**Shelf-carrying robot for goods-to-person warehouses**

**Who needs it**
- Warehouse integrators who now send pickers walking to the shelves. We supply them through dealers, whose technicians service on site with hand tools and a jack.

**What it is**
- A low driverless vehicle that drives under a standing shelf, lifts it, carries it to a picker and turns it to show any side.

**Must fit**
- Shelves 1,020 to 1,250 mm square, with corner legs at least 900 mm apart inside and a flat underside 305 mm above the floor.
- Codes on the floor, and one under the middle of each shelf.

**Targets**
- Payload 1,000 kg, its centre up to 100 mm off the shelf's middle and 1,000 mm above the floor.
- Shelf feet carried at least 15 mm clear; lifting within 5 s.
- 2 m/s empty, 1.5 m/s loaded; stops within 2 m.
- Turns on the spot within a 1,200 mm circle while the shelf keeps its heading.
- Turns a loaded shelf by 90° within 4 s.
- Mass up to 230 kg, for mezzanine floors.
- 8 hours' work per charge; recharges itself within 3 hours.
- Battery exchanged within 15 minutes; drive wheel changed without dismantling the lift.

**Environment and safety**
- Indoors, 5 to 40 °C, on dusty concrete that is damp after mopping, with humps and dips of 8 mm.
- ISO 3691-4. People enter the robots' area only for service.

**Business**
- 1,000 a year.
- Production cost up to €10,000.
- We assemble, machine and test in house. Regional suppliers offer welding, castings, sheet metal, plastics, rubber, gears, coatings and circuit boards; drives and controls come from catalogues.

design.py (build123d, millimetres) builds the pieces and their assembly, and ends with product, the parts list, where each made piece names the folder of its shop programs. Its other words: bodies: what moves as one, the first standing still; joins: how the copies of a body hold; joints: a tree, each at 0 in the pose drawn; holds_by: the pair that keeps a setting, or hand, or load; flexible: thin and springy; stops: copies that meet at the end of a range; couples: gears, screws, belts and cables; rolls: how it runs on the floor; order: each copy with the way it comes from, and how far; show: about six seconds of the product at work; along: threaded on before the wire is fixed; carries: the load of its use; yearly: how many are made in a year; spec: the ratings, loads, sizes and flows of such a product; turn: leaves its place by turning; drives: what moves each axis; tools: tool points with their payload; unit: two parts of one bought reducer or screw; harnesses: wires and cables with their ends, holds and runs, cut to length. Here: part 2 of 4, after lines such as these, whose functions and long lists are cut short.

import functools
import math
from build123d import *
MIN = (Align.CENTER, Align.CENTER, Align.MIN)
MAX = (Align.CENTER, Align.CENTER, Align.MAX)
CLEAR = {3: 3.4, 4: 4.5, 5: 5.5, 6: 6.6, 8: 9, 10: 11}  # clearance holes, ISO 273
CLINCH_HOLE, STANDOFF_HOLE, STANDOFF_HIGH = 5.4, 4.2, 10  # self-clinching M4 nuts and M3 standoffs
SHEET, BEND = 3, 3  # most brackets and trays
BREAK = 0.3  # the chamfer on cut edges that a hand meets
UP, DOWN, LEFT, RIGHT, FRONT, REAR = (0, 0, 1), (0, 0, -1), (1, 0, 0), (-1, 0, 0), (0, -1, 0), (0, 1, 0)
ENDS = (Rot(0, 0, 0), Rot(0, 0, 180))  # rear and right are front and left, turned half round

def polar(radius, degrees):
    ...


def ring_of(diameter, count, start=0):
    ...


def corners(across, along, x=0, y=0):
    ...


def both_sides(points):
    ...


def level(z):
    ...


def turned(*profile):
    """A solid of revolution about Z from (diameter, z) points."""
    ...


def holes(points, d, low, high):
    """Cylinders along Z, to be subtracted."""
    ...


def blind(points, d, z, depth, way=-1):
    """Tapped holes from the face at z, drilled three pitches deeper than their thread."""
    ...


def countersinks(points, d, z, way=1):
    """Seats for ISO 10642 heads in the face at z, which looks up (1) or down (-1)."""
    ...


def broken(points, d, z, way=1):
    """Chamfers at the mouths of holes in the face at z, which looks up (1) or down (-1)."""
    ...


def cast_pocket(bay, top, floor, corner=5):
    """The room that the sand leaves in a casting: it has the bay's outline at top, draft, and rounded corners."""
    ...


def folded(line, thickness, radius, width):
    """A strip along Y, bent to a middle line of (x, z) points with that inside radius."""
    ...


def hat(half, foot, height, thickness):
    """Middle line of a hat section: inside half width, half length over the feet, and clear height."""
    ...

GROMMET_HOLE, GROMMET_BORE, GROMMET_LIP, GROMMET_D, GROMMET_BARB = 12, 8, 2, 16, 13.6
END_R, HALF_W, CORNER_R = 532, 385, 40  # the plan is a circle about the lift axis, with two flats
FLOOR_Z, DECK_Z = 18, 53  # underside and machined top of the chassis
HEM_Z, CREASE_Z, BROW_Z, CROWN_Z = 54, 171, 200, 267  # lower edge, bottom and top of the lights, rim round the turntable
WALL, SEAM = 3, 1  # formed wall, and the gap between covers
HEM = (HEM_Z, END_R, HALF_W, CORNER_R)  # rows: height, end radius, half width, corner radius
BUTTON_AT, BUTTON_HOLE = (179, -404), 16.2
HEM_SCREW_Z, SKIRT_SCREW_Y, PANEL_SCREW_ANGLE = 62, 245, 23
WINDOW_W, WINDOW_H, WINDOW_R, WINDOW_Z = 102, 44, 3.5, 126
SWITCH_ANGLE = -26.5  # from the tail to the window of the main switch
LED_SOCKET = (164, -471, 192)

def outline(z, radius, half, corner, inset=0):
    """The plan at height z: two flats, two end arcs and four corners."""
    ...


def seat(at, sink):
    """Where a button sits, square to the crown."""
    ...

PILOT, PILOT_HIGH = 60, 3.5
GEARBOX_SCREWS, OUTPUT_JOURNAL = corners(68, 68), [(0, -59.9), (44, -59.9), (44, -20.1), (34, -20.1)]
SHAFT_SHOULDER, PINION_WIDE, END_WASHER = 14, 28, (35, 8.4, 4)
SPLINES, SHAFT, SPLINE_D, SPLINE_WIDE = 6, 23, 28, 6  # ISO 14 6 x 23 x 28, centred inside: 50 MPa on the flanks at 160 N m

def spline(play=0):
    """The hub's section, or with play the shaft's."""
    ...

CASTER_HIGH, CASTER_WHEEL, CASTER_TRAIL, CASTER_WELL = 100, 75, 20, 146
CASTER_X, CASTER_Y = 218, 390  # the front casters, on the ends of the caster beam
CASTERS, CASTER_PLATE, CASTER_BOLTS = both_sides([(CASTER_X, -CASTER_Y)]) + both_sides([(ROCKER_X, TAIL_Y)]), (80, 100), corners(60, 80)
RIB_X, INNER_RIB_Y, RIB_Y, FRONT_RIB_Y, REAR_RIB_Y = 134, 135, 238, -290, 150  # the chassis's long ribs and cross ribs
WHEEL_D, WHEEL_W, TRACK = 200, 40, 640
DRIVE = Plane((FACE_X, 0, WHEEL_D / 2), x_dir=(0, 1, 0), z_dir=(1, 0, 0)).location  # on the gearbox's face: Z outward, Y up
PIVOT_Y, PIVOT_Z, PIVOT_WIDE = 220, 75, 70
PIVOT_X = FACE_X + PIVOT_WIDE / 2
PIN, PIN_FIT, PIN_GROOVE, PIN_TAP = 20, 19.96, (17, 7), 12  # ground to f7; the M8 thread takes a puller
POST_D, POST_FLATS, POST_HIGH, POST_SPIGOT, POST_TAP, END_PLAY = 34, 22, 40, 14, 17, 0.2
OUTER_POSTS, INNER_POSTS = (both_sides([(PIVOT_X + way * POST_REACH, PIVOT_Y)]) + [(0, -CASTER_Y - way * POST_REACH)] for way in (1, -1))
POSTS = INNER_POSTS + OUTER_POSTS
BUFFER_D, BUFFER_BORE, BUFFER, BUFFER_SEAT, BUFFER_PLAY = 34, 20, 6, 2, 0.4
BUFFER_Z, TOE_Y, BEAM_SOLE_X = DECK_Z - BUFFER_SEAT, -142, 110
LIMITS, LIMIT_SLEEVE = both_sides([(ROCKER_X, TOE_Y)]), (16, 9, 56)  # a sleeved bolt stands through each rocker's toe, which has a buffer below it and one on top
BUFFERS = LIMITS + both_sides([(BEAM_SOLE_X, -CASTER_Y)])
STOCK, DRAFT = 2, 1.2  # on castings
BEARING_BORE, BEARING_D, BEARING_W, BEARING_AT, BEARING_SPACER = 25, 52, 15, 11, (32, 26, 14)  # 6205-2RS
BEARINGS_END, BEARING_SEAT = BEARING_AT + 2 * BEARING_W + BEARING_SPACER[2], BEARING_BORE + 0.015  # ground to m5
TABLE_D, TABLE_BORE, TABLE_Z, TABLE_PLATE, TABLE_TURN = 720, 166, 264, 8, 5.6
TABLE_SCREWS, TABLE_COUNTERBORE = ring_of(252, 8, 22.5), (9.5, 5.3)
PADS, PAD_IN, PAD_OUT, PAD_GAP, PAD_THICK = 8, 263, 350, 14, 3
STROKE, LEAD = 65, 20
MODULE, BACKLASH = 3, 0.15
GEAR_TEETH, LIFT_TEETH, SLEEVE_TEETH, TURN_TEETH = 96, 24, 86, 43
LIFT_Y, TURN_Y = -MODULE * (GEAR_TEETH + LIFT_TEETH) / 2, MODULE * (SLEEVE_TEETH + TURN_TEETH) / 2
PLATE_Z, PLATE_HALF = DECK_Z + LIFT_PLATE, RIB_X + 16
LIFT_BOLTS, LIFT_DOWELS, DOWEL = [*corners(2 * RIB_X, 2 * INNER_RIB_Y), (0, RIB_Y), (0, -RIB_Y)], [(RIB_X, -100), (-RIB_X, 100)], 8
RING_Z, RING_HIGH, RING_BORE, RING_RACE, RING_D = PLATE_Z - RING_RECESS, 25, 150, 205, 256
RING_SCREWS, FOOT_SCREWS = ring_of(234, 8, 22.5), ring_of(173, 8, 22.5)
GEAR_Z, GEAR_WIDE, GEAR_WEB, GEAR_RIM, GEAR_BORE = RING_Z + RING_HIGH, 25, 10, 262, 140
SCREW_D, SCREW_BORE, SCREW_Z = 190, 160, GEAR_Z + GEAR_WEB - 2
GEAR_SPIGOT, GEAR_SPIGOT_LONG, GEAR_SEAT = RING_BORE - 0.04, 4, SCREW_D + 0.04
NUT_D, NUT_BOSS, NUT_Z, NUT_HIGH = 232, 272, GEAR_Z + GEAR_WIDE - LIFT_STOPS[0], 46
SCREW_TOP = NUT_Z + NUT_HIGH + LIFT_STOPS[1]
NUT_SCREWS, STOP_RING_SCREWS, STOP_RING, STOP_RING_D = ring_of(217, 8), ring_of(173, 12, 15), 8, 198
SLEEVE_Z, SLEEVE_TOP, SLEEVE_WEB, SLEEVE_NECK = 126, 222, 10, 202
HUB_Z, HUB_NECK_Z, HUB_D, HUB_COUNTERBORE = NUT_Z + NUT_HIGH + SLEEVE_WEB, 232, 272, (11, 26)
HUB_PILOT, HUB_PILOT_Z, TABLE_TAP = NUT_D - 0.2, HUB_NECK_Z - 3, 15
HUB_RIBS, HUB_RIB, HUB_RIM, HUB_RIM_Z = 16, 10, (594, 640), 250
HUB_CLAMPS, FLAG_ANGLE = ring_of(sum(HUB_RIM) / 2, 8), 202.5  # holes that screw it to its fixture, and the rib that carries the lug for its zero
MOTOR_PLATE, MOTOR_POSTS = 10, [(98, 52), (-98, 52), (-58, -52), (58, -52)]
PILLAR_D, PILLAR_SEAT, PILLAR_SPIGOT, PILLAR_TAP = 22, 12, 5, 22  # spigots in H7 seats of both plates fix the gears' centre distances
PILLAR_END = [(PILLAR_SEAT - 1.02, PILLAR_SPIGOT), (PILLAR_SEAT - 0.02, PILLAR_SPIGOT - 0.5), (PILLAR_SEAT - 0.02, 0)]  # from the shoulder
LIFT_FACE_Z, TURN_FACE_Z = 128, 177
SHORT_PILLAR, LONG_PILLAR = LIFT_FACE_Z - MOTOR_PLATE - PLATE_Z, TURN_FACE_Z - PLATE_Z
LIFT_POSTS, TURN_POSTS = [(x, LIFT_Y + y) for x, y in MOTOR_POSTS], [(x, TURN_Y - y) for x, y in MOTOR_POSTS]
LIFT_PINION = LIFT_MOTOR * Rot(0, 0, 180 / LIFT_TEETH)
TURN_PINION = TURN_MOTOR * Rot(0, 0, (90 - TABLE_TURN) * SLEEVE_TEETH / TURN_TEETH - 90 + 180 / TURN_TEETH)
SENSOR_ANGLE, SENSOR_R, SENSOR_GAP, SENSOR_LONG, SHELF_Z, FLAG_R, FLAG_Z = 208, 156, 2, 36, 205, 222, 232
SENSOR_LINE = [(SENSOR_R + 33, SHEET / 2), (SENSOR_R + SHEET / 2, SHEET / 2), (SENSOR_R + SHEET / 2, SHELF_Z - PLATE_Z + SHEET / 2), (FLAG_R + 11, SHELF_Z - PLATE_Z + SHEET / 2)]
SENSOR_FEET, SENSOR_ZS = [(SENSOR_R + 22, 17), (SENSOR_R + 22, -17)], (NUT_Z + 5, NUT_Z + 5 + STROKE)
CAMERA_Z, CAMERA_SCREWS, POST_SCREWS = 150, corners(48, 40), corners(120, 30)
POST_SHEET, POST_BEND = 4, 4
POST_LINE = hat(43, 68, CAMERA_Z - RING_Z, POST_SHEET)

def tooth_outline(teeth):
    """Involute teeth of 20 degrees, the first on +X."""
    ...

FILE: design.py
def make_slewing_ring_outer():
    race, top, mid = RING_RACE + 0.1, RING_HIGH - 2, RING_HIGH / 2
    ring = turned((race, 0), (RING_D - 1, 0), (RING_D - 0.16, 0.5), (RING_D - 0.16, top), (race, top), (race, mid + 5), (race + 10, mid), (race, mid - 5))
    return ring.cut(*holes(RING_SCREWS, 8, 0, top))


def make_slewing_ring_inner():
    mid = RING_HIGH / 2
    ring = turned((RING_BORE, 2), (RING_RACE, 2), (RING_RACE, mid - 5), (RING_RACE + 10, mid), (RING_RACE, mid + 5), (RING_RACE, RING_HIGH), (RING_BORE + 1, RING_HIGH), (RING_BORE, RING_HIGH - 0.5))
    return ring.cut(*holes(FOOT_SCREWS, CLEAR[6], 9, RING_HIGH), *holes(FOOT_SCREWS, 11, 0, 9))


def make_lift_gear():
    foot, floor = -GEAR_SPIGOT_LONG, SCREW_Z - GEAR_Z
    blank = turned((GEAR_BORE, foot), (GEAR_SPIGOT - 1, foot), (GEAR_SPIGOT, foot + 0.5), (GEAR_SPIGOT, 0), (GEAR_BORE, 0))
    dish = turned((0, foot), (GEAR_BORE, foot), (GEAR_BORE, floor), (GEAR_SEAT, floor), (GEAR_SEAT, GEAR_WEB), (GEAR_RIM - 6, GEAR_WEB),
                  (GEAR_RIM, GEAR_WEB + 3), (GEAR_RIM, GEAR_WIDE), (0, GEAR_WIDE))
    with BuildPart() as gear:
        extrude(tooth_outline(GEAR_TEETH), GEAR_WIDE, dir=(0, 0, 1))
        add(blank)
        add(dish, mode=Mode.SUBTRACT)
        add(holes(FOOT_SCREWS, CLEAR[6], 0, GEAR_WEB), mode=Mode.SUBTRACT)
    return gear.part


def make_ball_screw():
    high = SCREW_TOP - SCREW_Z
    with BuildPart() as track:
        with BuildSketch(Plane.XZ):
            with Locations((SCREW_D / 2 + 1.5, 0)):
                Circle(5)
        sweep(path=Edge.make_helix(LEAD, LEAD, SCREW_D / 2 + 1.5), is_frenet=True)
    with BuildPart() as screw:
        add(turned((SCREW_BORE, 0), (SCREW_D - 1, 0), (SCREW_D, 0.5), (SCREW_D, high), (SCREW_BORE, high)))
        for turn in range(5):
            add(Pos(0, 0, 21 + turn * LEAD) * Rot(0, 0, 10) * track.part, mode=Mode.SUBTRACT)
        add(holes(FOOT_SCREWS, 6, 0, 13) + holes(STOP_RING_SCREWS, 6, high - 14, high), mode=Mode.SUBTRACT)
    return screw.part


def make_ball_nut():
    body = NUT_D - 0.04
    nut = turned((SCREW_D + 0.2, 0), (NUT_BOSS, 0), (NUT_BOSS, 8), (body, 8), (body, NUT_HIGH - 1), (body - 2, NUT_HIGH), (SCREW_D + 0.2, NUT_HIGH))
    return nut.cut(*holes(NUT_SCREWS, 6, NUT_HIGH - 16, NUT_HIGH))


def make_stop_ring():
    with BuildPart() as ring:
        with BuildSketch():
            Circle(STOP_RING_D / 2)
            Circle(SCREW_BORE / 2 - 4, mode=Mode.SUBTRACT)
        extrude(amount=STOP_RING)
        add(holes(STOP_RING_SCREWS, CLEAR[6], 0, STOP_RING), mode=Mode.SUBTRACT)
        add(countersinks(STOP_RING_SCREWS, 6, STOP_RING), mode=Mode.SUBTRACT)
    return ring.part


def make_toothed_sleeve():
    high, web = SLEEVE_TOP - SLEEVE_Z, NUT_Z + NUT_HIGH - SLEEVE_Z
    bore = turned((0, 0), (NUT_D + 2, 0), (NUT_D, 1), (NUT_D, web), (SLEEVE_NECK, web), (SLEEVE_NECK, web + SLEEVE_WEB), (NUT_D, web + SLEEVE_WEB), (NUT_D, high - 1), (NUT_D + 2, high), (0, high))
    with BuildPart() as sleeve:
        extrude(tooth_outline(SLEEVE_TEETH), high, dir=(0, 0, 1))
        add([bore, *holes(NUT_SCREWS, CLEAR[6], web, web + SLEEVE_WEB)], mode=Mode.SUBTRACT)
    return sleeve.part


def pinion(teeth):
    bore = spline()
    with BuildPart() as gear:
        extrude(tooth_outline(teeth), PINION_WIDE, dir=(0, 0, 1))
        extrude(bore, PINION_WIDE, mode=Mode.SUBTRACT)
        Cone(SHAFT / 2 + 0.5, SHAFT / 2 - 0.5, 1, align=MIN, mode=Mode.SUBTRACT)
    return gear.part


def make_lift_pinion():
    return pinion(LIFT_TEETH)


def make_turntable_pinion():
    return pinion(TURN_TEETH)


def make_motor_plate():
    with BuildPart() as plate:
        with BuildSketch() as shape:
            Polygon(*both_sides([(70, -66), (113, 40), (113, 66)]), align=None)
            with Locations((0, -LIFT_Y)):
                Circle(NUT_BOSS / 2 + 3, mode=Mode.SUBTRACT)
            fillet(shape.vertices(), 6)
            Circle(PILOT / 2, mode=Mode.SUBTRACT)
        extrude(amount=MOTOR_PLATE)
        add(holes(MOTOR_POSTS, PILLAR_SEAT, 0, MOTOR_PLATE) + holes(GEARBOX_SCREWS, CLEAR[8], 0, MOTOR_PLATE), mode=Mode.SUBTRACT)
        add(countersinks(GEARBOX_SCREWS, 8, MOTOR_PLATE), mode=Mode.SUBTRACT)
    return plate.part


def pillar(long):
    half = [(0, PILLAR_SPIGOT), *PILLAR_END, (PILLAR_D, 0)]
    with BuildPart() as part:
        add(turned(*[(d, -z) for d, z in half], *[(d, long + z) for d, z in reversed(half)]))
        add(blind([(0, 0)], 8, long + PILLAR_SPIGOT, PILLAR_TAP) + blind([(0, 0)], 8, -PILLAR_SPIGOT, PILLAR_TAP, 1), mode=Mode.SUBTRACT)
    return part.part


def make_short_pillar():
    return pillar(SHORT_PILLAR)


def make_long_pillar():
    return pillar(LONG_PILLAR)


@functools.cache
def hub_casting():
    top, neck, foot, rim = STOCK, HUB_NECK_Z - TABLE_Z, HUB_Z - TABLE_Z - STOCK, HUB_RIM_Z - TABLE_Z
    disc = turned((TABLE_BORE - 5, top), (HUB_RIM[1], top), (HUB_RIM[1] - 1, rim), (HUB_D, neck), (NUT_D + 7, neck), (NUT_D + 4, foot), (SLEEVE_NECK + 3, foot),
                  (SLEEVE_NECK, -21), (TABLE_BORE + 12, -18), (TABLE_BORE + 10, -11), (TABLE_BORE - 4, -11))
    with BuildPart() as window:
        with BuildSketch(level(top)) as sector:
            Circle(HUB_RIM[0] / 2)
            Circle(HUB_D / 2 + 2, mode=Mode.SUBTRACT)
            apex = HUB_RIB / 2 / math.sin(math.pi / HUB_RIBS)
            with Locations((0, apex)):
                Polygon((0, 0), polar(TABLE_D, 90 - 180 / HUB_RIBS), polar(TABLE_D, 90 + 180 / HUB_RIBS), align=None, mode=Mode.INTERSECT)
            fillet(sector.vertices(), 8)
        extrude(amount=neck - top - 1, taper=-1.5)
    with BuildPart() as casting:
        add(disc)
        fillet([e for e in casting.edges().filter_by(GeomType.CIRCLE) if round(2 * e.radius) in (NUT_D + 7, SLEEVE_NECK, TABLE_BORE + 10)], 2.5)
        add([Rot(0, 0, 360 * (k + 0.5) / HUB_RIBS) * window.part for k in range(HUB_RIBS)], mode=Mode.SUBTRACT)
        with Locations((*polar(FLAG_R, FLAG_ANGLE), top)):
            Cone(7, 8, TABLE_Z + top - FLAG_Z + STOCK, align=MAX)
    return casting.part


def make_turntable_hub():
    foot, neck, pilot = HUB_Z - TABLE_Z, HUB_PILOT_Z - TABLE_Z, HUB_PILOT
    skirt_cut = turned((0, foot - 10), (0, foot), (pilot - 2, foot), (pilot, foot + 1), (pilot, neck), (HUB_D, neck), (HUB_D, foot - 10))
    with BuildPart() as hub:
        add(hub_casting())
        split(bisect_by=Plane.XY, keep=Keep.BOTTOM)
        add([skirt_cut, *holes([(0, 0)], TABLE_BORE, neck, 0), *holes(HUB_CLAMPS, CLEAR[6], neck, 0), *holes([polar(FLAG_R, FLAG_ANGLE)], 20, neck, FLAG_Z - TABLE_Z)], mode=Mode.SUBTRACT)
        add(holes(NUT_SCREWS, CLEAR[6], foot, -HUB_COUNTERBORE[1]) + holes(NUT_SCREWS, HUB_COUNTERBORE[0], -HUB_COUNTERBORE[1], 0) + blind(TABLE_SCREWS, 5, 0, TABLE_TAP), mode=Mode.SUBTRACT)
    return hub.part


def make_turntable_plate():
    with BuildPart() as plate:
        with BuildSketch():
            Circle(TABLE_D / 2)
            Circle(TABLE_BORE / 2, mode=Mode.SUBTRACT)
        extrude(amount=TABLE_PLATE)
        chamfer(plate.edges().group_by(Axis.Z)[-1], 1)
        chamfer(plate.edges().group_by(Axis.Z)[0], BREAK)
        with Locations(*[(x, y, TABLE_PLATE) for x, y in TABLE_SCREWS]):
            CounterBoreHole(CLEAR[5] / 2, TABLE_COUNTERBORE[0] / 2, TABLE_COUNTERBORE[1])
        add(broken(TABLE_SCREWS, TABLE_COUNTERBORE[0], TABLE_PLATE), mode=Mode.SUBTRACT)
    return plate.part


def make_pad():
    with BuildPart() as pad:
        with BuildSketch() as sector:
            Circle(PAD_OUT)
            Circle(PAD_IN, mode=Mode.SUBTRACT)
            with Locations((0, PAD_GAP / 2 / math.sin(math.pi / PADS))):
                Polygon((0, 0), polar(TABLE_D, 90 - 180 / PADS), polar(TABLE_D, 90 + 180 / PADS), align=None, mode=Mode.INTERSECT)
            fillet(sector.vertices(), 2)
        extrude(amount=PAD_THICK)
    return pad.part


def make_sensor_bracket():
    strip = folded(SENSOR_LINE, SHEET, BEND, 50)
    with BuildPart() as bracket:
        add(strip)
        with BuildSketch(Plane.YZ):
            Polygon(*both_sides([(25, -1), (25, 20), (11, 40), (11, SHELF_Z)]), align=None)
            with Locations(*[(0, z - PLATE_Z) for z in SENSOR_ZS]):
                Circle(4.25, mode=Mode.SUBTRACT)
        extrude(amount=2 * FLAG_R, mode=Mode.INTERSECT)
        add(holes(SENSOR_FEET, CLEAR[5], 0, SHEET) + holes([(FLAG_R, 0)], 8.5, 20, SHELF_Z), mode=Mode.SUBTRACT)
    return bracket.part


def make_proximity_sensor():
    return turned((0, 0), (7, 0), (8, 0.5), (8, SENSOR_LONG - 4), (6, SENSOR_LONG - 4), (6, SENSOR_LONG), (0, SENSOR_LONG))


def make_camera_post():
    strip = folded(POST_LINE, POST_SHEET, POST_BEND, 54)
    with BuildPart() as post:
        add(strip)
        add(holes(POST_SCREWS, CLEAR[5], 0, POST_SHEET) + holes(CAMERA_SCREWS, 4, 0, CAMERA_Z), mode=Mode.SUBTRACT)
    return post.part


def make_camera():
    with BuildPart() as camera:
        with BuildSketch():
            RectangleRounded(60, 52, 6)
            with Locations(*CAMERA_SCREWS):
                Circle(CLEAR[4] / 2, mode=Mode.SUBTRACT)
        extrude(amount=4)
        add(turned((0, 4), (40, 4), (40, 28), (50, 28), (50, 38), (46, 38), (46, 36), (18, 36), (18, 41), (13, 41), (12, 39), (0, 40)))
        add(holes(ring_of(33, 12), 4, 36, 37.5))  # the ring light's lamps
    return camera.part


# ---------------------------------------------------------------- chassis
FLOOR, RIM, LONG_RIB, CROSS_RIB, FRONT_RIB, PIVOT_RIB, POST_RIB = 6, 8, 12, 10, 12, 20, 14  # between the pivots the long ribs are as thick as the rockers' rib
OUTER_RIB_Y, BAY_Y = 434, 336  # the rear corners' ribs, and the middle of each servo drive
BRACKET_REACH = 17  # from a cover's inside to its bracket's screw
SIDE_BRACKETS = [Pos(HALF_W - WALL - 0.05, way * SKIRT_SCREW_Y, DECK_Z) for way in (1, -1)]
END_BRACKETS = [Rot(0, 0, way * PANEL_SCREW_ANGLE - 90) * Pos(END_R - WALL - 0.05, 0, DECK_Z) for way in (1, -1)]
COVER_BRACKETS = [end * at for places in (SIDE_BRACKETS, END_BRACKETS) for end in ENDS for at in places]
BRACKET_TAPS = [tuple((at * Pos(-BRACKET_REACH, 0)).position)[:2] for at in COVER_BRACKETS]
BAY_SCREWS, STEP_TAPS = both_sides([(RIB_X, -274)]), both_sides([(RIB_X, -460)])
DRAWER_STUDS, DRAWER_SCREWS = both_sides([(RIB_X, RIB_Y)]), both_sides([(80, 482)])
CORNER_X, CORNER_PITCH = 309, 50
CORNER_TAPS = both_sides([(CORNER_X + way * CORNER_PITCH / 2, -RIB_Y) for way in (1, -1)])
PORT_Y, SWITCH_R, PORT_FEET = 506, 504, [(-20, 56), (-20, -56)]
FRONT_STAND, REAR_STAND, SWITCH_STAND = (Rot(0, 0, angle) * Pos(radius, 0, DECK_Z) for angle, radius in ((-90, PORT_Y), (90, PORT_Y), (90 + SWITCH_ANGLE, SWITCH_R)))  # under each window, with X outward
PORT_TAPS, SWITCH_TAPS = ([tuple((stand * Pos(*foot)).position)[:2] for foot in PORT_FEET] for stand in (FRONT_STAND, SWITCH_STAND))
FRONT_BRIDGE_FEET, REAR_BRIDGE_FEET = corners(384, 24), corners(376, 90)
FRONT_BRIDGE_TAPS, REAR_BRIDGE_TAPS = ([(x, middle + y) for x, y in feet] for middle, feet in ((FRONT_RIB_Y, FRONT_BRIDGE_FEET), (BAY_Y, REAR_BRIDGE_FEET)))
GUARD_TAPS = [*both_sides([(255, FRONT_RIB_Y)]), *both_sides([(218, BAY_Y)]), (230, 90), (-230, -90)]
LANE_X = 163  # the looms' way along each side
WING_X, WING_Y, WING_FEET = 367, 235, (-17, -33)
WING_TAPS = [point for foot in WING_FEET for point in corners(2 * WING_X, 2 * (WING_Y + foot))]
EYE_TAPS = corners(740, 362)  # for M8 lifting eyes, DIN 580
# A drive wheel is changed under the fitted table: with the covers off and that side jacked up, it is drawn off its axle, tipped outward and lifted over the rim
WHEEL_SLOT, WHEEL_SLOT_X, WHEEL_TIP = (80, 176, 10), TRACK / 2 + 12, 18
RIM_PAD, RIM_PADS = (52, 86), corners(2 * HALF_W, 422)  # they carry the eyes, the wing posts and the skirts' brackets
STUD_PAD, STUD_PADS = (60, 38), both_sides([(RIB_X + 11, RIB_Y - 8)])  # each carries a stud of the battery's tray and a tie mount
PADS_ON_DECK = ((RIM_PADS, RIM_PAD), (STUD_PADS, STUD_PAD))
# The floor and the rim are too thin to feed a boss as it freezes, so a low ridge leads to each from the nearer long rib
SMALL_BOSS, BOSS_FOOT, FEED_RIDGE, BAY_CORNER = 13, 3, (18, 7), 4
RIM_TAPS, LONE_BOSSES = BRACKET_TAPS[4:], SWITCH_TAPS + PORT_TAPS + REAR_BRIDGE_TAPS + GUARD_TAPS[2:] + DRAWER_SCREWS
FEED_RIDGES = [((x, y), (math.copysign(RIB_X, x), y)) for x, y in LONE_BOSSES[1:] + RIM_TAPS]
FEED_RIDGES += [(SWITCH_TAPS[0], (SWITCH_TAPS[0][0], RIM_TAPS[3][1]))]  # this one branches off the ridge that passes it
BOSSES = ((LIFT_BOLTS[4:], 26), (POSTS + LIMITS, 40), (LIFT_BOLTS[:4], 34), (CORNER_TAPS + STEP_TAPS, 17))
# Lugs: a hole, a point in the rim or rib that the lug grows from, and its width
LUGS = [*[((x, y), (1.1 * x, 1.1 * y), SMALL_BOSS) for x, y in RIM_TAPS],
        *[((x, y), (x, FRONT_RIB_Y), SMALL_BOSS) for x, y in FRONT_BRIDGE_TAPS], *[((x, y), (math.copysign(HALF_W, x), y), 40) for x, y in OUTER_POSTS[:2]],
        *[((x, y), (math.copysign(RIB_X, x), y), 40) for x, y in BUFFERS[2:]]]
DRAINS = [*corners(120, 800), *corners(400, 390), *corners(400, 140), *both_sides([(330, -340), (220, 380)])]
CABLE_NOTCH, NOTCH_DEEP, LEAD_HOLE = 50, 15, 6
POST_SEAT_Z, DOWEL_SEAT = DECK_Z - POST_SPIGOT - 1, DOWEL - 0.02
CHASSIS_TAPS = {10: (LIFT_BOLTS, 22), 8: (EYE_TAPS + LIMITS, 24), 6: (BAY_SCREWS + DRAWER_STUDS + DRAWER_SCREWS, 15),
                5: (BRACKET_TAPS + CORNER_TAPS + PORT_TAPS + SWITCH_TAPS + FRONT_BRIDGE_TAPS + REAR_BRIDGE_TAPS + GUARD_TAPS + STEP_TAPS + WING_TAPS, 12)}
BUMPER_Z, BUMPER_R, BUMPER_ANGLE, RAIL_R = 35, 545, 43.6, END_R + 0.1
RAIL_SCREWS, EDGE_LEAD = (-42, -21, 0, 21, 42), 19  # degrees from the nose
EDGE_STOPS = (-BUMPER_ANGLE - 0.6, BUMPER_ANGLE + 0.6)  # a cap head shuts each end of the rail
EDGE_BACK = 3.4  # the contact edge's foot clears the screw heads
RAIL_SECTION = [(0, 7), (7, 7), (7, 3.2), (5.5, 3.2), (5.5, 5.5), (1.5, 5.5)]  # upper half: outward, up


def rim_inset(z):
    return (z - FLOOR_Z) * math.tan(math.radians(DRAFT)) - 0.2


def on_rim(angle, radius):
    """A place on the front of the rim, with Z outward."""
    return Rot(0, 0, angle) * Location((0, -radius, BUMPER_Z), (90, 0, 0))


@functools.cache
def chassis_casting():
    with BuildSketch() as bays:
        add(Face(outline(0, *HEM[1:], inset=RIM)))
        with Locations((RIB_X, 0), (-RIB_X, 0)):
            Rectangle(LONG_RIB, 2 * END_R, mode=Mode.SUBTRACT)
        with Locations((RIB_X, PIVOT_Y), (-RIB_X, PIVOT_Y)):
            Rectangle(PIVOT_RIB, PIVOT_Y - FRONT_RIB_Y, align=(Align.CENTER, Align.MAX), mode=Mode.SUBTRACT)
        with Locations(INNER_POSTS[2], OUTER_POSTS[2]):
            Rectangle(2 * RIB_X, POST_RIB, mode=Mode.SUBTRACT)
        with Locations((0, FRONT_RIB_Y)):
            Rectangle(2 * HALF_W, FRONT_RIB, mode=Mode.SUBTRACT)
        with Locations(*[(0, y) for y in (-RIB_Y, -INNER_RIB_Y, REAR_RIB_Y)]):
            Rectangle(2 * HALF_W, CROSS_RIB, mode=Mode.SUBTRACT)
        with Locations((0, PIVOT_Y)):
            Rectangle(2 * HALF_W, PIVOT_RIB, mode=Mode.SUBTRACT)
        for points, size in PADS_ON_DECK:
            with Locations(*points):
                Rectangle(*size, mode=Mode.SUBTRACT)
        with Locations(*both_sides([((RIB_X + HALF_W) / 2, OUTER_RIB_Y)])):
            Rectangle(HALF_W - RIB_X, CROSS_RIB, mode=Mode.SUBTRACT)
        for points, d in BOSSES:
            with Locations(*points):
                Circle(d / 2, mode=Mode.SUBTRACT)
        for hole, root, width in LUGS:
            with Locations(Plane(hole, x_dir=Vector(root) - Vector(hole), z_dir=UP).location):
                Circle(width / 2, mode=Mode.SUBTRACT)
                Rectangle(math.dist(hole, root), width, align=(Align.MIN, Align.CENTER), mode=Mode.SUBTRACT)
    pockets = [cast_pocket(bay, DECK_Z + STOCK, FLOOR_Z + FLOOR, BAY_CORNER) for bay in bays.faces()]
    with BuildPart() as boss:
        with BuildSketch(level(DECK_Z + STOCK)):
            Circle(SMALL_BOSS / 2)
        extrude(amount=FLOOR_Z + FLOOR + BOSS_FOOT - DECK_Z - STOCK)
        draft(boss.faces().filter_by(GeomType.CYLINDER), level(DECK_Z + STOCK), 1.5)
        root = boss.edges().sort_by(Axis.Z)[0].radius
        with Locations((0, 0, FLOOR_Z + FLOOR)):
            Cone(root + BOSS_FOOT, root, BOSS_FOOT, align=MIN)
    with BuildPart() as fed_bosses:
        with Locations(*LONE_BOSSES):
            add(boss.part)
        for start, end in FEED_RIDGES:
            run = Vector(end) - Vector(start)
            with BuildSketch(Plane((*start, FLOOR_Z + FLOOR), x_dir=(-run.Y, run.X, 0), z_dir=run)):
                Trapezoid(*FEED_RIDGE, 45, align=(Align.CENTER, Align.MIN))
            extrude(amount=run.length)
    with BuildPart() as casting:
        add(Solid.make_loft([outline(z, *HEM[1:], inset=rim_inset(z)) for z in (FLOOR_Z, DECK_Z + STOCK)], ruled=True))
        add(pockets, mode=Mode.SUBTRACT)
        add(fed_bosses.part)
        with BuildSketch(level(FLOOR_Z)):
            RectangleRounded(220, 220, 20)
            with Locations((WHEEL_SLOT_X, 0), (-WHEEL_SLOT_X, 0)):
                RectangleRounded(*WHEEL_SLOT)
            with Locations(*CASTERS):
                Circle(CASTER_WELL / 2)
        extrude(amount=FLOOR + 3, taper=-2, mode=Mode.SUBTRACT)
    return casting.part


def make_chassis():
    rail_holes = [end * on_rim(angle, END_R) * hole for end in ENDS for angle in RAIL_SCREWS for hole in holes([(0, 0)], 3, -RIM - 4, 1)]
    lead_holes = [end * on_rim(EDGE_LEAD, END_R) * hole for end in ENDS for hole in holes([(0, 0)], LEAD_HOLE, -RIM - 4, 1)]
    stop_holes = [end * on_rim(angle, END_R) * hole for end in ENDS for angle in EDGE_STOPS for hole in holes([(0, 0)], 6, -RIM - 4, 1)]
    casting = chassis_casting()
    with BuildPart() as chassis:
        add(casting)
        with Locations((0, 0, DECK_Z)):
            Box(3 * END_R, 3 * END_R, 10, align=MIN, mode=Mode.SUBTRACT)
        chamfer(chassis.faces().group_by(Axis.Z)[-1].sort_by(SortBy.AREA)[-1].outer_wire().edges(), BREAK)
        with Locations((0, -INNER_RIB_Y, DECK_Z)):
            Box(CABLE_NOTCH, 2 * CROSS_RIB, 2 * NOTCH_DEEP, mode=Mode.SUBTRACT)
        taps = [hole for d, (points, depth) in CHASSIS_TAPS.items() for hole in blind(points, d, DECK_Z, depth)]
        add(taps + rail_holes + lead_holes + stop_holes + holes(POSTS, PIN, POST_SEAT_Z, DECK_Z) + holes(POSTS, CLEAR[10], FLOOR_Z, POST_SEAT_Z)
            + holes(BUFFERS, BUFFER_D + BUFFER_PLAY, DECK_Z - BUFFER_SEAT, DECK_Z) + holes(LIFT_DOWELS, DOWEL_SEAT, FLOOR_Z, DECK_Z) + holes(DRAINS, CLEAR[6], FLOOR_Z, DECK_Z), mode=Mode.SUBTRACT)
        add(countersinks(POSTS, 10, FLOOR_Z, -1) + broken(DRAINS, CLEAR[6], FLOOR_Z, -1) + broken(LIFT_DOWELS, DOWEL, FLOOR_Z, -1), mode=Mode.SUBTRACT)
    return chassis.part


BRACKET_SHEET, BRACKET_BEND = 2, 1
BRACKET_LEG = Pos(-BRACKET_SHEET / 2, 0, BRACKET_SHEET / 2) * Rot(0, -DRAFT, 0)  # it leans with the covers
BRACKET_HOLE = BRACKET_LEG * Location((0, 0, HEM_SCREW_Z - DECK_Z - BRACKET_SHEET / 2), (0, 90, 0))
BRACKET_LINE = [(-BRACKET_REACH - 8, BRACKET_SHEET / 2), *[tuple((BRACKET_LEG * Pos(0, 0, up)).position)[::2] for up in (0, 16)]]


def make_cover_bracket():
    strip = folded(BRACKET_LINE, BRACKET_SHEET, BRACKET_BEND, 20)
    with BuildPart() as bracket:
        add(strip)
        add(holes([(-BRACKET_REACH, 0)], CLEAR[5], 0, BRACKET_SHEET), mode=Mode.SUBTRACT)
        with Locations(BRACKET_HOLE):
            Cylinder(CLINCH_HOLE / 2, 2 * BRACKET_SHEET, mode=Mode.SUBTRACT)
    return bracket.part


def round_the_nose(section):
    """A section of (outward, up) points, swept round the front of the rim."""
    start = Plane((*polar(RAIL_R, -90 - BUMPER_ANGLE), BUMPER_Z), x_dir=(*polar(1, -90 - BUMPER_ANGLE), 0), z_dir=(*polar(1, 180 - BUMPER_ANGLE), 0))
    return revolve(start * section, Axis.Z, 2 * BUMPER_ANGLE)


def above_and_below(points):
    return [*[(u, -v) for u, v in reversed(points)], *points]


def make_bumper_rail():
    blank = round_the_nose(Polygon(*above_and_below(RAIL_SECTION)[::-1], align=None))
    with BuildPart() as rail:
        add(blank)
        for angle, d in (*((angle, CLEAR[3]) for angle in RAIL_SCREWS), (EDGE_LEAD, LEAD_HOLE)):
            with Locations(on_rim(angle, RAIL_R)):
                Cylinder(d / 2, 6, mode=Mode.SUBTRACT)
    return rail.part


def make_contact_edge():
    out = BUMPER_R - RAIL_R
    with BuildSketch() as section:
        with BuildLine():
            foot = Polyline(*above_and_below([(EDGE_BACK, 5.3), (5.5, 5.3), (5.5, 3.1), (7, 3.1), (7, 6.5)]))
            ThreePointArc(foot @ 1, (out, 0), foot @ 0)
        make_face()
        with Locations((out - 3.7, 0)):
            Ellipse(2, 3.5, mode=Mode.SUBTRACT)
    return round_the_nose(section.sketch)


# ---------------------------------------------------------------- gear guard, and the pegs of the covers
GUARD_Z, GUARD_R, GUARD_GAP = 223, 367, 4  # it shuts off the gears and the electrics while the table is up
GUARD_SPACER, TRAY_SPACER = (GUARD_Z - DECK_Z, 10), (75, 10)  # length and stud
PEG_R, PEG_ANGLES, EAR = 400, (53, 127, 233, 307), (80, 76)
PEG_TIP = [(GROMMET_BORE + 0.2, 0), (GROMMET_BORE, 9), (4, 14), (0, 14)]
# The hood's pegs are bonded in a jig that centres in its opening. They keep the gap round the table even, and bear a blow on a stop button
HOOD_PEGS = [Rot(0, 0, angle) * Pos(PEG_R, 0, GUARD_Z + SHEET + GROMMET_LIP) * Rot(180, 0, 0) for angle in PEG_ANGLES]
WING_PEG, WING_PEG_LONG, PEG_WALL, PEG_DRAFT = 20, 44, 2.5, 1
WING_PEG_Z = CREASE_Z - WALL - WING_PEG / 2
WING_STANDS = [end * Pos(way * WING_X, -WING_Y, DECK_Z) * Rot(0, 0, -90) for end in ENDS for way in (1, -1)]
WING_EYE = Location((0, 0, WING_PEG_Z - DECK_Z), (0, 90, 0))
WING_LINE = [(WING_FEET[1] - 8, SHEET / 2), (-SHEET / 2, SHEET / 2), (-SHEET / 2, WING_PEG_Z - DECK_Z + 11)]


def make_gear_guard():
    with BuildPart() as guard:
        with BuildSketch():
            Circle(GUARD_R)
            with Locations(*[Rot(0, 0, angle) * Pos(PEG_R + 13, 0) for angle in PEG_ANGLES]):
                RectangleRounded(*EAR, 10, align=(Align.MAX, Align.CENTER))
            Circle(MODULE * (SLEEVE_TEETH + 2) / 2 + GUARD_GAP, mode=Mode.SUBTRACT)
            for points, d in (([polar(PEG_R, angle) for angle in PEG_ANGLES], GROMMET_HOLE), (GUARD_TAPS, CLEAR[5]),
                              ([polar(FLAG_R, SENSOR_ANGLE)], 8 + 2 * GUARD_GAP), ([(0, TURN_Y)], END_WASHER[0] + 2 * GUARD_GAP)):
                with Locations(*points):
                    Circle(d / 2, mode=Mode.SUBTRACT)
        extrude(amount=SHEET)
    return guard.part


def make_hexagon_spacer(long, stud):
    with BuildPart() as spacer:
        with BuildSketch():
            RegularPolygon(5, 6, major_radius=False)
        extrude(amount=long)
        Cylinder(2.5, stud, align=MAX)
        add(holes([(0, 0)], 5, long - 12, long), mode=Mode.SUBTRACT)
    return spacer.part


def peg_face():
    """The hood's inside where a peg is bonded to it, seen from the peg."""
    return Plane(HOOD_PEGS[0].inverse() * seat(polar(PEG_R, PEG_ANGLES[0]), WALL + 0.15).location)


HOOD_PEG_CORE = [(0, 9), (3, 9), (3.6, -PEG_WALL), (11, -PEG_WALL), (22, -34)]


def make_hood_peg():
    blank, face = turned(*HOOD_PEG_CORE, (27, -34), (15, 0), *PEG_TIP), peg_face()
    with BuildPart() as peg:
        add(blank)
        split(bisect_by=face, keep=Keep.BOTTOM)
    return peg.part


def make_wing_peg():
    with BuildPart() as peg:
        with BuildSketch():
            RectangleRounded(WING_PEG, WING_PEG, PEG_WALL + 1)
        extrude(amount=-WING_PEG_LONG, taper=-PEG_DRAFT)
        add(turned((0, 0), *PEG_TIP))
        with BuildSketch(level(-PEG_WALL)):
            RectangleRounded(WING_PEG - 2 * PEG_WALL, WING_PEG - 2 * PEG_WALL, 1)
        extrude(amount=-WING_PEG_LONG, taper=-PEG_DRAFT, mode=Mode.SUBTRACT)
        add(turned(*HOOD_PEG_CORE[:3], (0, -PEG_WALL)), mode=Mode.SUBTRACT)
    return peg.part


def make_wing_post():
    strip = folded(WING_LINE, SHEET, BEND, 22)
    with BuildPart() as post:
        add(strip)
        add(holes([(x, 0) for x in WING_FEET], CLEAR[5], 0, SHEET), mode=Mode.SUBTRACT)
        with Locations(WING_EYE):
            Cylinder(GROMMET_HOLE / 2, 2 * SHEET, mode=Mode.SUBTRACT)
    return post.part


# ---------------------------------------------------------------- end windows and buttons
WINDOW = Plane.YZ.shift_origin((0, 0, WINDOW_Z - DECK_Z))  # on a bracket's outer face, with Z outward and Y up
FRONT_PORT, REAR_PORT, SWITCH_PORT = PORTS = [stand * WINDOW.location for stand in (FRONT_STAND, REAR_STAND, SWITCH_STAND)]
PORT_SCREWS, PORT_NOSE, PORT_BODY, BEZEL_WALL = [(59, 0), (-59, 0)], (80, 28), (96, 48, 28), 2.5
PORT_LINE = [(-30, SHEET / 2), (-SHEET / 2, SHEET / 2), (-SHEET / 2, WINDOW_Z - DECK_Z + 28)]
PORT_WIDE, BEZEL_MOUTH, BEZEL_DEEP = 136, (WINDOW_W - 3, WINDOW_H - 3), 22
SWITCH_X, RELEASE_X, SWITCH_NECK, SWITCH_DEEP, SWITCH_SCREWS = -14, 28, 24, 36, both_sides([(22, 0)])
STUDS, STUD_HIGH = both_sides([(10, 0)]), 10  # M5 terminals of the main switch and the contactors
CHARGE_PINS = both_sides([(24, 0)])


def window_bracket():
    strip = folded(PORT_LINE, SHEET, BEND, PORT_WIDE)
    with BuildPart() as bracket:
        add(strip)
        add(holes(PORT_FEET, CLEAR[5], 0, SHEET), mode=Mode.SUBTRACT)
    return bracket.part


def make_port_bracket():
    blank = window_bracket()
    with BuildPart() as bracket:
        add(blank)
        with BuildSketch(WINDOW):
            RectangleRounded(PORT_NOSE[0] + 2, PORT_NOSE[1] + 2, 3)
            with Locations(*PORT_SCREWS):
                Circle(CLEAR[4] / 2)
        extrude(amount=-SHEET, mode=Mode.SUBTRACT)
    return bracket.part


def make_switch_bracket():
    blank = window_bracket()
    with BuildPart() as bracket:
        add(blank)
        fillet(bracket.edges().filter_by(Axis.Z).group_by(Axis.X)[0], 10)  # the foot clears the caster's sweep
        with BuildSketch(WINDOW):
            for points, d in (([(SWITCH_X, 0)], SWITCH_NECK + 1), ([(SWITCH_X + x, y) for x, y in SWITCH_SCREWS], CLEAR[4]), ([(RELEASE_X, 0)], BUTTON_HOLE), (PORT_SCREWS, 4)):
                with Locations(*points):
                    Circle(d / 2)
        extrude(amount=-SHEET, mode=Mode.SUBTRACT)
    return bracket.part


def make_main_switch():
    """On the back of its bracket."""
    with BuildPart() as switch:
        with BuildSketch():
            RectangleRounded(56, 24, 6)
        extrude(amount=-8)
        Cylinder(18, SWITCH_DEEP, align=MAX)
        Box(2, 30, SWITCH_DEEP + 10, align=MAX)
        Cylinder(SWITCH_NECK / 2, 9, align=MIN)
        Box(6, SWITCH_NECK - 2, 23, align=MIN)
        add(holes(STUDS, 5, -SWITCH_DEEP - STUD_HIGH, -SWITCH_DEEP))
        add(holes(SWITCH_SCREWS, 4, -8, 0), mode=Mode.SUBTRACT)
    return switch.part

def make_window_bezel():
    with BuildPart() as bezel:
        with BuildSketch():
            RectangleRounded(132, BEZEL_MOUTH[1] + 6, 5)
        extrude(amount=BEZEL_WALL)
        with BuildSketch(level(BEZEL_DEEP)):
            RectangleRounded(*BEZEL_MOUTH, 4)
        extrude(amount=BEZEL_WALL - BEZEL_DEEP, taper=-1)
        with BuildSketch(level(BEZEL_DEEP)):
            RectangleRounded(BEZEL_MOUTH[0] - 4, BEZEL_MOUTH[1] - 4, 2)
        extrude(amount=BEZEL_WALL - BEZEL_DEEP, taper=1.5, mode=Mode.SUBTRACT)
        ledge, flange = bezel.faces().filter_by(Plane.XY).group_by(Axis.Z)[1].sort_by(lambda face: face.outer_wire().length)
        fillet(ledge.edges() + flange.inner_wires()[0].edges(), BEZEL_WALL / 2)
        with BuildSketch():
            RectangleRounded(PORT_NOSE[0] + 2, PORT_NOSE[1] + 2, 3)
            with Locations(*PORT_SCREWS):
                Circle(CLEAR[4] / 2)
        extrude(amount=BEZEL_WALL, mode=Mode.SUBTRACT)
    return bezel.part


def port_unit():
    """The case of what looks through an end window."""
    with BuildPart() as unit:
        with BuildSketch(level(-SHEET)):
            RectangleRounded(*PORT_BODY[:2], 4)
        extrude(amount=-PORT_BODY[2])
        with BuildSketch(level(-SHEET)):
            RectangleRounded(132, 20, 4)
            with Locations(*PORT_SCREWS):
                Circle(2, mode=Mode.SUBTRACT)
        extrude(amount=-8)
        with BuildSketch(level(-SHEET)):
            RectangleRounded(*PORT_NOSE, 3)
        extrude(amount=SHEET + 12)
    return unit.part


def make_obstacle_sensor():
    case = port_unit()
    with BuildPart() as sensor:
        add(case)
        with BuildSketch(level(12)):
            with GridLocations(18, 0, 4, 1):
                RectangleRounded(12, 20, 2)
        extrude(amount=-3, mode=Mode.SUBTRACT)
    return sensor.part


def make_charging_port():
    case = port_unit()
    with BuildPart() as port:
        add(case)
        add(holes(CHARGE_PINS, 12, -24, 12) + holes(corners(10, 10), 4, 0, 12), mode=Mode.SUBTRACT)
        with Locations(*[(x, y, 12) for x, y in CHARGE_PINS]):  # funnels gather the dock's floating plug from 12 aside
            Cone(5, 13, 16, align=MAX, mode=Mode.SUBTRACT)
    return port.part


STOP_DEEP, STOP_GASKET, STOP_TRAVEL, BUTTON_DEEP = 36, 3, 3, 26


def make_stop_button_body():
    body = turned((0, -STOP_DEEP), (20, -STOP_DEEP), (20, -14), (22, -14), (22, 0), (27, 0), (27, 5), (14.2, 5), (14.2, -8), (0, -8))
    return with_sockets(body, "Stop button body")


def make_stop_button_head():
    with BuildPart() as head:
        add(turned((0, -4), (14, -4), (14, 9), (28, 9), (28, 4), (32, 4), (32, 15), (0, 16)))
        fillet([e for e in head.edges().filter_by(GeomType.CIRCLE) if e.center().Z > 14], 3)
        with BuildSketch(level(15)):  # arrows for the twist that frees it
            for angle in (0, 120, 240):
                SlotArc(CenterArc((0, 0), 8.5, angle, 75), 2)
        extrude(amount=2, mode=Mode.SUBTRACT)
    return head.part


def make_start_button():
    body = turned((0, -BUTTON_DEEP), (14, -BUTTON_DEEP), (14, -15), (16, -15), (16, 0), (19, 0), (19, 2), (17, 3.5), (13, 3.5), (13, 6), (11, 7), (0, 7.5))
    return with_sockets(body, "Start button")


# ---------------------------------------------------------------- electrics
TRAY_Z = DECK_Z + SHEET
BATTERY, BATTERY_AT, BATTERY_SCREWS = (280, 204, 114), (0, 368, TRAY_Z), corners(220, 160)
BATTERY_POD, BATTERY_POD_AT = (44, 38, 30), (118, 109)  # its power socket stands out behind it, where a hand reaches it with the rear panel off
DRAWER_HALF, DRAWER_FRONT, DRAWER_STUD = 144, PORT_WIDE, (8, 4)  # the battery's tray, the width of its upturned end, and the shoulders that its forks slide round
DRAWER_LINE = [(RIB_Y - 12 - PORT_Y, SHEET / 2), *PORT_LINE[1:]]
# The electronics tray steps up over the caster beam, out of the casters' spray
TRAY_WIDE, RISER_Y, STEP_Z, CONVERTER_Z = 300, -324, DECK_Z + TRAY_SPACER[0], 91
TRAY = Pos(0, 0, DECK_Z) * Rot(0, 0, -90)  # with X forward
TRAY_LINE = [(262, SHEET / 2), (SHEET / 2 - RISER_Y, SHEET / 2), (SHEET / 2 - RISER_Y, TRAY_SPACER[0] + SHEET / 2), (470, TRAY_SPACER[0] + SHEET / 2)]
BRIDGE_Z, BRIDGE_WIDE, BRIDGE_BEND, BRIDGE_FOOT, FRONT_LEG, FRONT_TOP = 176, 130, 4, 204, 56, 160
BRIDGE_HALVES = (TRAY_WIDE / 2 + 2, DRAWER_HALF + 2)
FRONT_BRIDGE_LINE, REAR_BRIDGE_LINE = (hat(half, BRIDGE_FOOT, BRIDGE_Z - DECK_Z, SHEET) for half in BRIDGE_HALVES)
RESISTOR, RESISTOR_SCREWS, SPEAKER, SPEAKER_SCREWS, LEG_Z = (27, 98, 25), corners(37, 58)[::2], (36, 80, 26), [(0, 56), (0, -56)], (110, 118)
# Where the two braking resistors and the speaker sit on the bridges' legs; the front one stands on end
LEGS = [Location((way * (BRIDGE_HALVES[k] + SHEET), 0, LEG_Z[k] - DECK_Z), (0, way * 90, turn)) for k, way, turn in ((0, 1, 90), (1, 1, 0), (1, -1, 0))]
LEG_SCREWS = (RESISTOR_SCREWS, RESISTOR_SCREWS, SPEAKER_SCREWS)
SERVO_DRIVE, SERVO_DRIVE_SCREWS = (170, 100, 36), corners(140, 112)
CONTROL_BOX, CONTROL_AT = (96, 124, 40), Pos(-70, -392, STEP_Z + SHEET) * Rot(0, 0, -90)
SAFETY, SAFETY_AT, SAFETY_SCREWS = (50, 130, 45), Pos(-48, -288, TRAY_Z) * Rot(0, 0, -90), corners(32, 144)[::2]
CONVERTER, CONVERTER_AT = (48, 100, 26), Plane((84, RISER_Y, CONVERTER_Z), x_dir=UP, z_dir=REAR).location
CONTACTORS, CONTACTOR_SCREWS, LINK = [(0, 31), (0, -31)], [(28, 0), (-28, 0)], (14, 2)
POWER_BOARD, POWER_BOARD_AT, PANEL_BOARD, BOARD = (130, 100), (80, -390), (76, 112), 1.6
CONTACTOR_AT, PANEL_BOARD_AT = both_sides([(CORNER_X, 10 - RIB_Y)])


def ears(size):
    return [(0, way * (size[1] / 2 + 7)) for way in (1, -1)]


def board_holes(size, at=(0, 0)):
    return corners(size[0] - 10, size[1] - 10, *at)


POWER_HOLES = [*board_holes(POWER_BOARD), (-21, 45)]  # the fifth lies between the terminal blocks
POWER_STANDOFFS = [(POWER_BOARD_AT[0] + x, POWER_BOARD_AT[1] + y) for x, y in POWER_HOLES]
UNIT_SEATS = [at * Pos(x, y) for points, at in ((ears(CONTROL_BOX), CONTROL_AT), (SAFETY_SCREWS, SAFETY_AT), (ears(CONVERTER), CONVERTER_AT)) for x, y in points]  # on the tray, at each screw
ANTENNAS = [(CONTROL_BOX[0] / 2 - 9, way * 34) for way in (1, -1)]
# Sockets of the bought units: plug, middle of the mouth, the way out, and for some the way along the row
MOUTHS = {"SB50": (36, 17, 15), "XT60": (16, 9, 8), "Mega-Fit 2x3": (19, 13.5, 11), **{f"Micro-Fit 2x{pins}": (max(3 * pins + 1.5, 7.5), 7.5 if pins > 1 else 4.5, 6) for pins in (1, 2, 3, 4)}}
SOCKETS = {
    "Battery": {"power": ("SB50", (BATTERY_POD_AT[0], BATTERY_POD_AT[1] + 7, BATTERY_POD[2]), UP, LEFT), "charge": ("XT60", (-140, 80, 50), RIGHT), "bus": ("Micro-Fit 2x2", (-140, 56, 98), RIGHT),
                "pilot": ("Micro-Fit 2x2", (-116, 102, 24), REAR)},
    "Servo drive": {"supply": ("SB50", (85, -29, 16), LEFT), "resistor": ("XT60", (85, 32, 12), LEFT), "safety": ("Micro-Fit 2x4", (-85, -32, 24), RIGHT),
                    "bus front": ("Micro-Fit 2x2", (-85, -32, 11), RIGHT), "bus rear": ("Micro-Fit 2x2", (-85, 32, 11), RIGHT),
                    "motor left": ("Mega-Fit 2x3", (85, 4, 26), LEFT), "encoder left": ("Micro-Fit 2x3", (85, 4, 11), LEFT),
                    "motor right": ("Mega-Fit 2x3", (-85, 0, 26), RIGHT), "encoder right": ("Micro-Fit 2x3", (-85, 0, 11), RIGHT)},
    "Control box": {"panel": ("Micro-Fit 2x2", (-48, 48, 20), RIGHT), "bus": ("Micro-Fit 2x2", (34, -62, 32), FRONT),
                    "camera up": ("Micro-Fit 2x2", (-48, -16, 28), RIGHT), "camera down": ("Micro-Fit 2x2", (-48, -32, 28), RIGHT)},
    "Safety controller": {name: (plug, (x, y, SAFETY[2]), UP) for name, plug, x, y in (
        ("coils", "Micro-Fit 2x4", -12, 50), ("precharge", "Micro-Fit 2x1", 12, 50), ("rear", "Micro-Fit 2x4", -12, 18), ("panel", "Micro-Fit 2x2", 12, 18), ("rear drive", "Micro-Fit 2x4", -12, -14),
        ("front drive", "Micro-Fit 2x4", 12, -14), ("front", "Micro-Fit 2x3", 12, -45), ("sensor", "Micro-Fit 2x2", -12, -45))},
    "Stop button body": {"contacts": ("Micro-Fit 2x2", (0, 0, -STOP_DEEP), DOWN)},
    **{button: {"contacts": ("Micro-Fit 2x1", (0, 0, -BUTTON_DEEP), DOWN)} for button in ("Start button", "Brake release button")},
    **{f"Light strip {side}": {"supply": ("Micro-Fit 2x1", (way * LED_SOCKET[0], *LED_SOCKET[1:]), REAR)} for side, way in (("left", 1), ("right", -1))},
}


def mouth(at, out, row=None):
    return Plane(at, x_dir=row or (LEFT if out[1] else REAR), z_dir=out)


def with_sockets(case, unit):
    with BuildPart() as part:
        add(case)
        for plug, *where in SOCKETS[unit].values():
            with Locations(mouth(*where)):
                Box(*MOUTHS[plug], align=MAX, mode=Mode.SUBTRACT)
                if plug in ("SB50", "XT60"):  # a wall parts the poles
                    Box(1, *MOUTHS[plug][1:], align=MAX)
                if plug == "SB50":
                    with Locations((8, 0, -MOUTHS[plug][2]), (-8, 0, -MOUTHS[plug][2])):
                        Box(7, 2, 6, align=MIN)  # contact blades
    return part.part


def boxed(size, screws, d=4, fins=0):
    """A case on a base plate that reaches out to its screws."""
    with BuildPart() as case:
        with BuildSketch():
            RectangleRounded(*size[:2], 3)
        extrude(amount=size[2])
        with BuildSketch():
            RectangleRounded(*(2 * max(abs(p[k]) for p in screws) + 14 for k in (0, 1)), 3)
            with Locations(*screws):
                Circle(CLEAR[d] / 2, mode=Mode.SUBTRACT)
        extrude(amount=SHEET)
        if fins:
            with BuildSketch(level(size[2])):
                with GridLocations(8, 0, fins, 1):
                    Rectangle(5, size[1])
            extrude(amount=-4, mode=Mode.SUBTRACT)
    return case.part


def make_battery():
    with BuildPart() as battery:
        with BuildSketch():
            RectangleRounded(*BATTERY[:2], 6)
        extrude(amount=BATTERY[2])
        fillet(battery.edges().group_by(Axis.Z)[-1], 3)
        with BuildSketch():
            with Locations(BATTERY_POD_AT):
                RectangleRounded(*BATTERY_POD[:2], 3)
        extrude(amount=BATTERY_POD[2])
        add(holes(BATTERY_SCREWS, 4, 0, 9), mode=Mode.SUBTRACT)
    return with_sockets(battery.part, "Battery")


def on_tray(points, y=0):
    return [(y + v - PORT_Y, u) for u, v in points]


def make_battery_tray():
    """A drawer: with the rear panel off and two screws out, it slides back with the battery and the charging port."""
    strip, tip, top = folded(DRAWER_LINE, SHEET, BEND, 2 * DRAWER_HALF), DRAWER_LINE[0][0], DRAWER_LINE[-1][1]
    with BuildPart() as tray:
        add(strip)
        with BuildSketch():
            with Locations((tip, 0)):
                RectangleRounded(76, 2 * RIB_X - 32, 8)
            with Locations((0, DRAWER_HALF), (0, -DRAWER_HALF)):
                RectangleRounded(26, 2 * DRAWER_HALF - DRAWER_FRONT, 3)
            with Locations((tip, RIB_X), (tip, -RIB_X)):
                SlotCenterToCenter(28, DRAWER_STUD[0] + 0.4)
                Polygon((0, -7), (12, 0), (0, 7), align=None)
            with Locations(*on_tray(DRAWER_SCREWS)):
                Circle(CLEAR[6] / 2)
            with Locations(*on_tray(BATTERY_SCREWS, BATTERY_AT[1])):
                Circle(CLEAR[4] / 2)
        extrude(amount=top, mode=Mode.SUBTRACT)
        add(countersinks(on_tray(BATTERY_SCREWS, BATTERY_AT[1]), 4, 0, -1), mode=Mode.SUBTRACT)
        with BuildSketch(WINDOW):
            with Locations((0, PORT_NOSE[1] / 2 + 1)):  # the port lifts out upward
                RectangleRounded(PORT_NOSE[0] + 2, 2 * PORT_NOSE[1] + 4, 3)
            with Locations((0, -46)):  # the grip
                SlotOverall(100, 24)
            with Locations(*PORT_SCREWS):
                Circle(CLEAR[4] / 2)
        extrude(amount=-SHEET, mode=Mode.SUBTRACT)
    return tray.part


def make_tray_stud():
    d, high = DRAWER_STUD
    with BuildPart() as stud:
        add(turned((0, -11), (6, -11), (6, 0), (d, 0), (d, high), (13, high), (13, high + 5.5), (0, high + 5.5)))
        with BuildSketch(level(high + 5.5)):
            RegularPolygon(2, 6, major_radius=False)
        extrude(amount=-3, mode=Mode.SUBTRACT)
    return stud.part


def make_braking_resistor():
    return boxed(RESISTOR, RESISTOR_SCREWS, fins=3)


def make_servo_drive():
    return with_sockets(boxed(SERVO_DRIVE, SERVO_DRIVE_SCREWS, fins=17), "Servo drive")


def make_control_box():
    return with_sockets(boxed(CONTROL_BOX, ears(CONTROL_BOX)).fuse(*holes(ANTENNAS, 6.35, CONTROL_BOX[2], CONTROL_BOX[2] + 7)), "Control box")  # SMA 1/4-36


def make_antenna():
    return turned((6.35, 0), (10, 0), (10, 18), (7, 48), (4, 50), (0, 50), (0, 8), (6.35, 8))


def make_safety_controller():
    return with_sockets(boxed(SAFETY, SAFETY_SCREWS), "Safety controller")


def make_converter():
    return boxed(CONVERTER, ears(CONVERTER), fins=5)


CONTACTOR_D, CONTACTOR_HIGH = 40, 48
TIE_MOUNT = (13, 13, 4)
CORNER_SCREWS = [(way * CORNER_PITCH / 2, 0) for way in (1, -1)]


def make_contactor():
    base = boxed((20, 20, 10), CONTACTOR_SCREWS)
    with BuildPart() as contactor:
        add(base)
        Cylinder(CONTACTOR_D / 2, CONTACTOR_HIGH, align=MIN)
        Box(2, 30, CONTACTOR_HIGH + STUD_HIGH, align=MIN)
        add(holes(STUDS, 5, CONTACTOR_HIGH, CONTACTOR_HIGH + STUD_HIGH))
    return contactor.part


def make_contactor_link():
    with BuildPart() as link:
        with BuildSketch():
            SlotCenterToCenter(math.dist(*CONTACTORS), LINK[0], rotation=90)
            with Locations(*CONTACTORS):
                Circle(CLEAR[5] / 2, mode=Mode.SUBTRACT)
        extrude(amount=LINK[1])
    return link.part


def make_speaker():
    base = boxed(SPEAKER, SPEAKER_SCREWS)
    with BuildPart() as speaker:
        add(base)
        with BuildSketch(level(26)):
            with GridLocations(0, 6, 1, 11):
                SlotOverall(26, 3)
        extrude(amount=-2, mode=Mode.SUBTRACT)
    return speaker.part


def make_front_bridge():
    """Its legs stand behind the casters, and its top reaches forward under the servo drive."""
    strip, drive_y = folded(FRONT_BRIDGE_LINE, SHEET, BRIDGE_BEND, FRONT_LEG), -BAY_Y - FRONT_RIB_Y
    with BuildPart() as bridge:
        add(strip)
        with BuildSketch(level(BRIDGE_Z - DECK_Z)):
            with Locations((0, drive_y)):
                RectangleRounded(FRONT_TOP, BRIDGE_WIDE, 5)
        extrude(amount=SHEET)
        add(holes(FRONT_BRIDGE_FEET, CLEAR[5], 0, SHEET) + holes([(x, drive_y + y) for x, y in SERVO_DRIVE_SCREWS], CLINCH_HOLE, 0, BRIDGE_Z), mode=Mode.SUBTRACT)
        with Locations(LEGS[0]):
            add(holes(LEG_SCREWS[0], CLINCH_HOLE, -SHEET, 0), mode=Mode.SUBTRACT)
    return bridge.part


def make_rear_bridge():
    strip = folded(REAR_BRIDGE_LINE, SHEET, BRIDGE_BEND, BRIDGE_WIDE)
    with BuildPart() as bridge:
        add(strip)
        add(holes(REAR_BRIDGE_FEET, CLEAR[5], 0, SHEET) + holes(SERVO_DRIVE_SCREWS, CLINCH_HOLE, 0, BRIDGE_Z), mode=Mode.SUBTRACT)
        for leg, points in zip(LEGS[1:], LEG_SCREWS[1:]):
            with Locations(leg):
                add(holes(points, CLINCH_HOLE, -SHEET, 0), mode=Mode.SUBTRACT)
    return bridge.part


def make_electronics_tray():
    strip, drills = folded(TRAY_LINE, SHEET, BEND, TRAY_WIDE), [at * hole for at in UNIT_SEATS for hole in holes([(0, 0)], CLINCH_HOLE, -SHEET, 0)]
    for points, d in ((BAY_SCREWS, CLEAR[6]), (STEP_TAPS, CLEAR[5]), (POWER_STANDOFFS, STANDOFF_HOLE)):
        drills += holes(points, d, DECK_Z, STEP_Z + SHEET)
    with BuildPart() as tray:
        add(strip)
        add([TRAY.inverse() * drill for drill in drills], mode=Mode.SUBTRACT)
    return tray.part


CORNER_NUTS = [(x + u, y + v) for x, y in CONTACTORS for u, v in CONTACTOR_SCREWS]


def make_corner_tray():
    with BuildPart() as tray:
        with BuildSketch():
            RectangleRounded(PANEL_BOARD[0] + 4, PANEL_BOARD[1] + 4, 5)
            for points, d in (([(x, -RIB_Y - CONTACTOR_AT[1]) for x, y in CORNER_SCREWS], CLEAR[5]), (CORNER_NUTS, CLINCH_HOLE), (board_holes(PANEL_BOARD), STANDOFF_HOLE)):
                with Locations(*points):
                    Circle(d / 2, mode=Mode.SUBTRACT)
        extrude(amount=SHEET)
    return tray.part


def bare_board(size, screws):
    with BuildPart() as board:
        Box(*size, BOARD, align=MIN)
        add(holes(screws, 3.2, 0, BOARD), mode=Mode.SUBTRACT)
    return board.part


def make_distribution_board():
    return bare_board(POWER_BOARD, POWER_HOLES)


def make_panel_board():
    return bare_board(PANEL_BOARD, board_holes(PANEL_BOARD))


def make_tie_mount():
    with BuildPart() as mount:
        Box(*TIE_MOUNT, align=MIN)
        with Locations((0, 0, 2)):
            Box(5, TIE_MOUNT[1], 1.6, mode=Mode.SUBTRACT)
    return mount.part


# ---------------------------------------------------------------- where each copy stands
FLIP = Rot(180, 0, 0)


def spots(points, z, frame=Location(), turn=Location()):
    return [frame * Pos(x, y, z) * turn for x, y in points]


def paired(*places):
    return [end * place for end in ENDS for place in places]


PIVOTS = [*[Location((way * PIVOT_X, PIVOT_Y, PIVOT_Z), (0, way * 90, 0)) for way in (1, -1)], Location((0, -CASTER_Y, PIVOT_Z), (90, 0, 0))]  # Z outward
POST_STANDS = [Pos(x, y, DECK_Z) * Rot(0, 0, 90 * (y < 0)) for x, y in POSTS]
LIMIT_TOP_Z = BUFFER_Z + LIMIT_SLEEVE[2]
BEARINGS = paired(*[DRIVE * Pos(0, 0, z) for z in (BEARING_AT, BEARINGS_END - BEARING_W)])
PINIONS = (LIFT_PINION, TURN_PINION)
SENSOR_FRAME = Rot(0, 0, SENSOR_ANGLE)
SENSORS = [*[SENSOR_FRAME * Location((NUT_BOSS / 2 + SENSOR_GAP, 0, z), (0, 90, 0)) for z in SENSOR_ZS], SENSOR_FRAME * Pos(FLAG_R, 0, FLAG_Z - SENSOR_GAP) * FLIP]
SENSOR_SEATS = (*[SENSOR_R - NUT_BOSS / 2 - SENSOR_GAP] * 2, FLAG_Z - SENSOR_GAP - SHELF_Z - SHEET)
CAMERAS = (Pos(0, 0, CAMERA_Z + POST_SHEET), Pos(0, 0, CAMERA_Z) * Rot(0, 180, 0))
BRIDGES, SERVO_DRIVES = [Pos(0, y, DECK_Z) for y in (FRONT_RIB_Y, BAY_Y)], [Pos(0, way * BAY_Y, BRIDGE_Z + SHEET) for way in (-1, 1)]
ON_LEGS = [BRIDGES[k] * leg for k, leg in zip((0, 1, 1), LEGS)]
MOTOR_BOLTS = spots(LIFT_POSTS, LIFT_FACE_Z) + spots(TURN_POSTS, TURN_FACE_Z + MOTOR_PLATE)
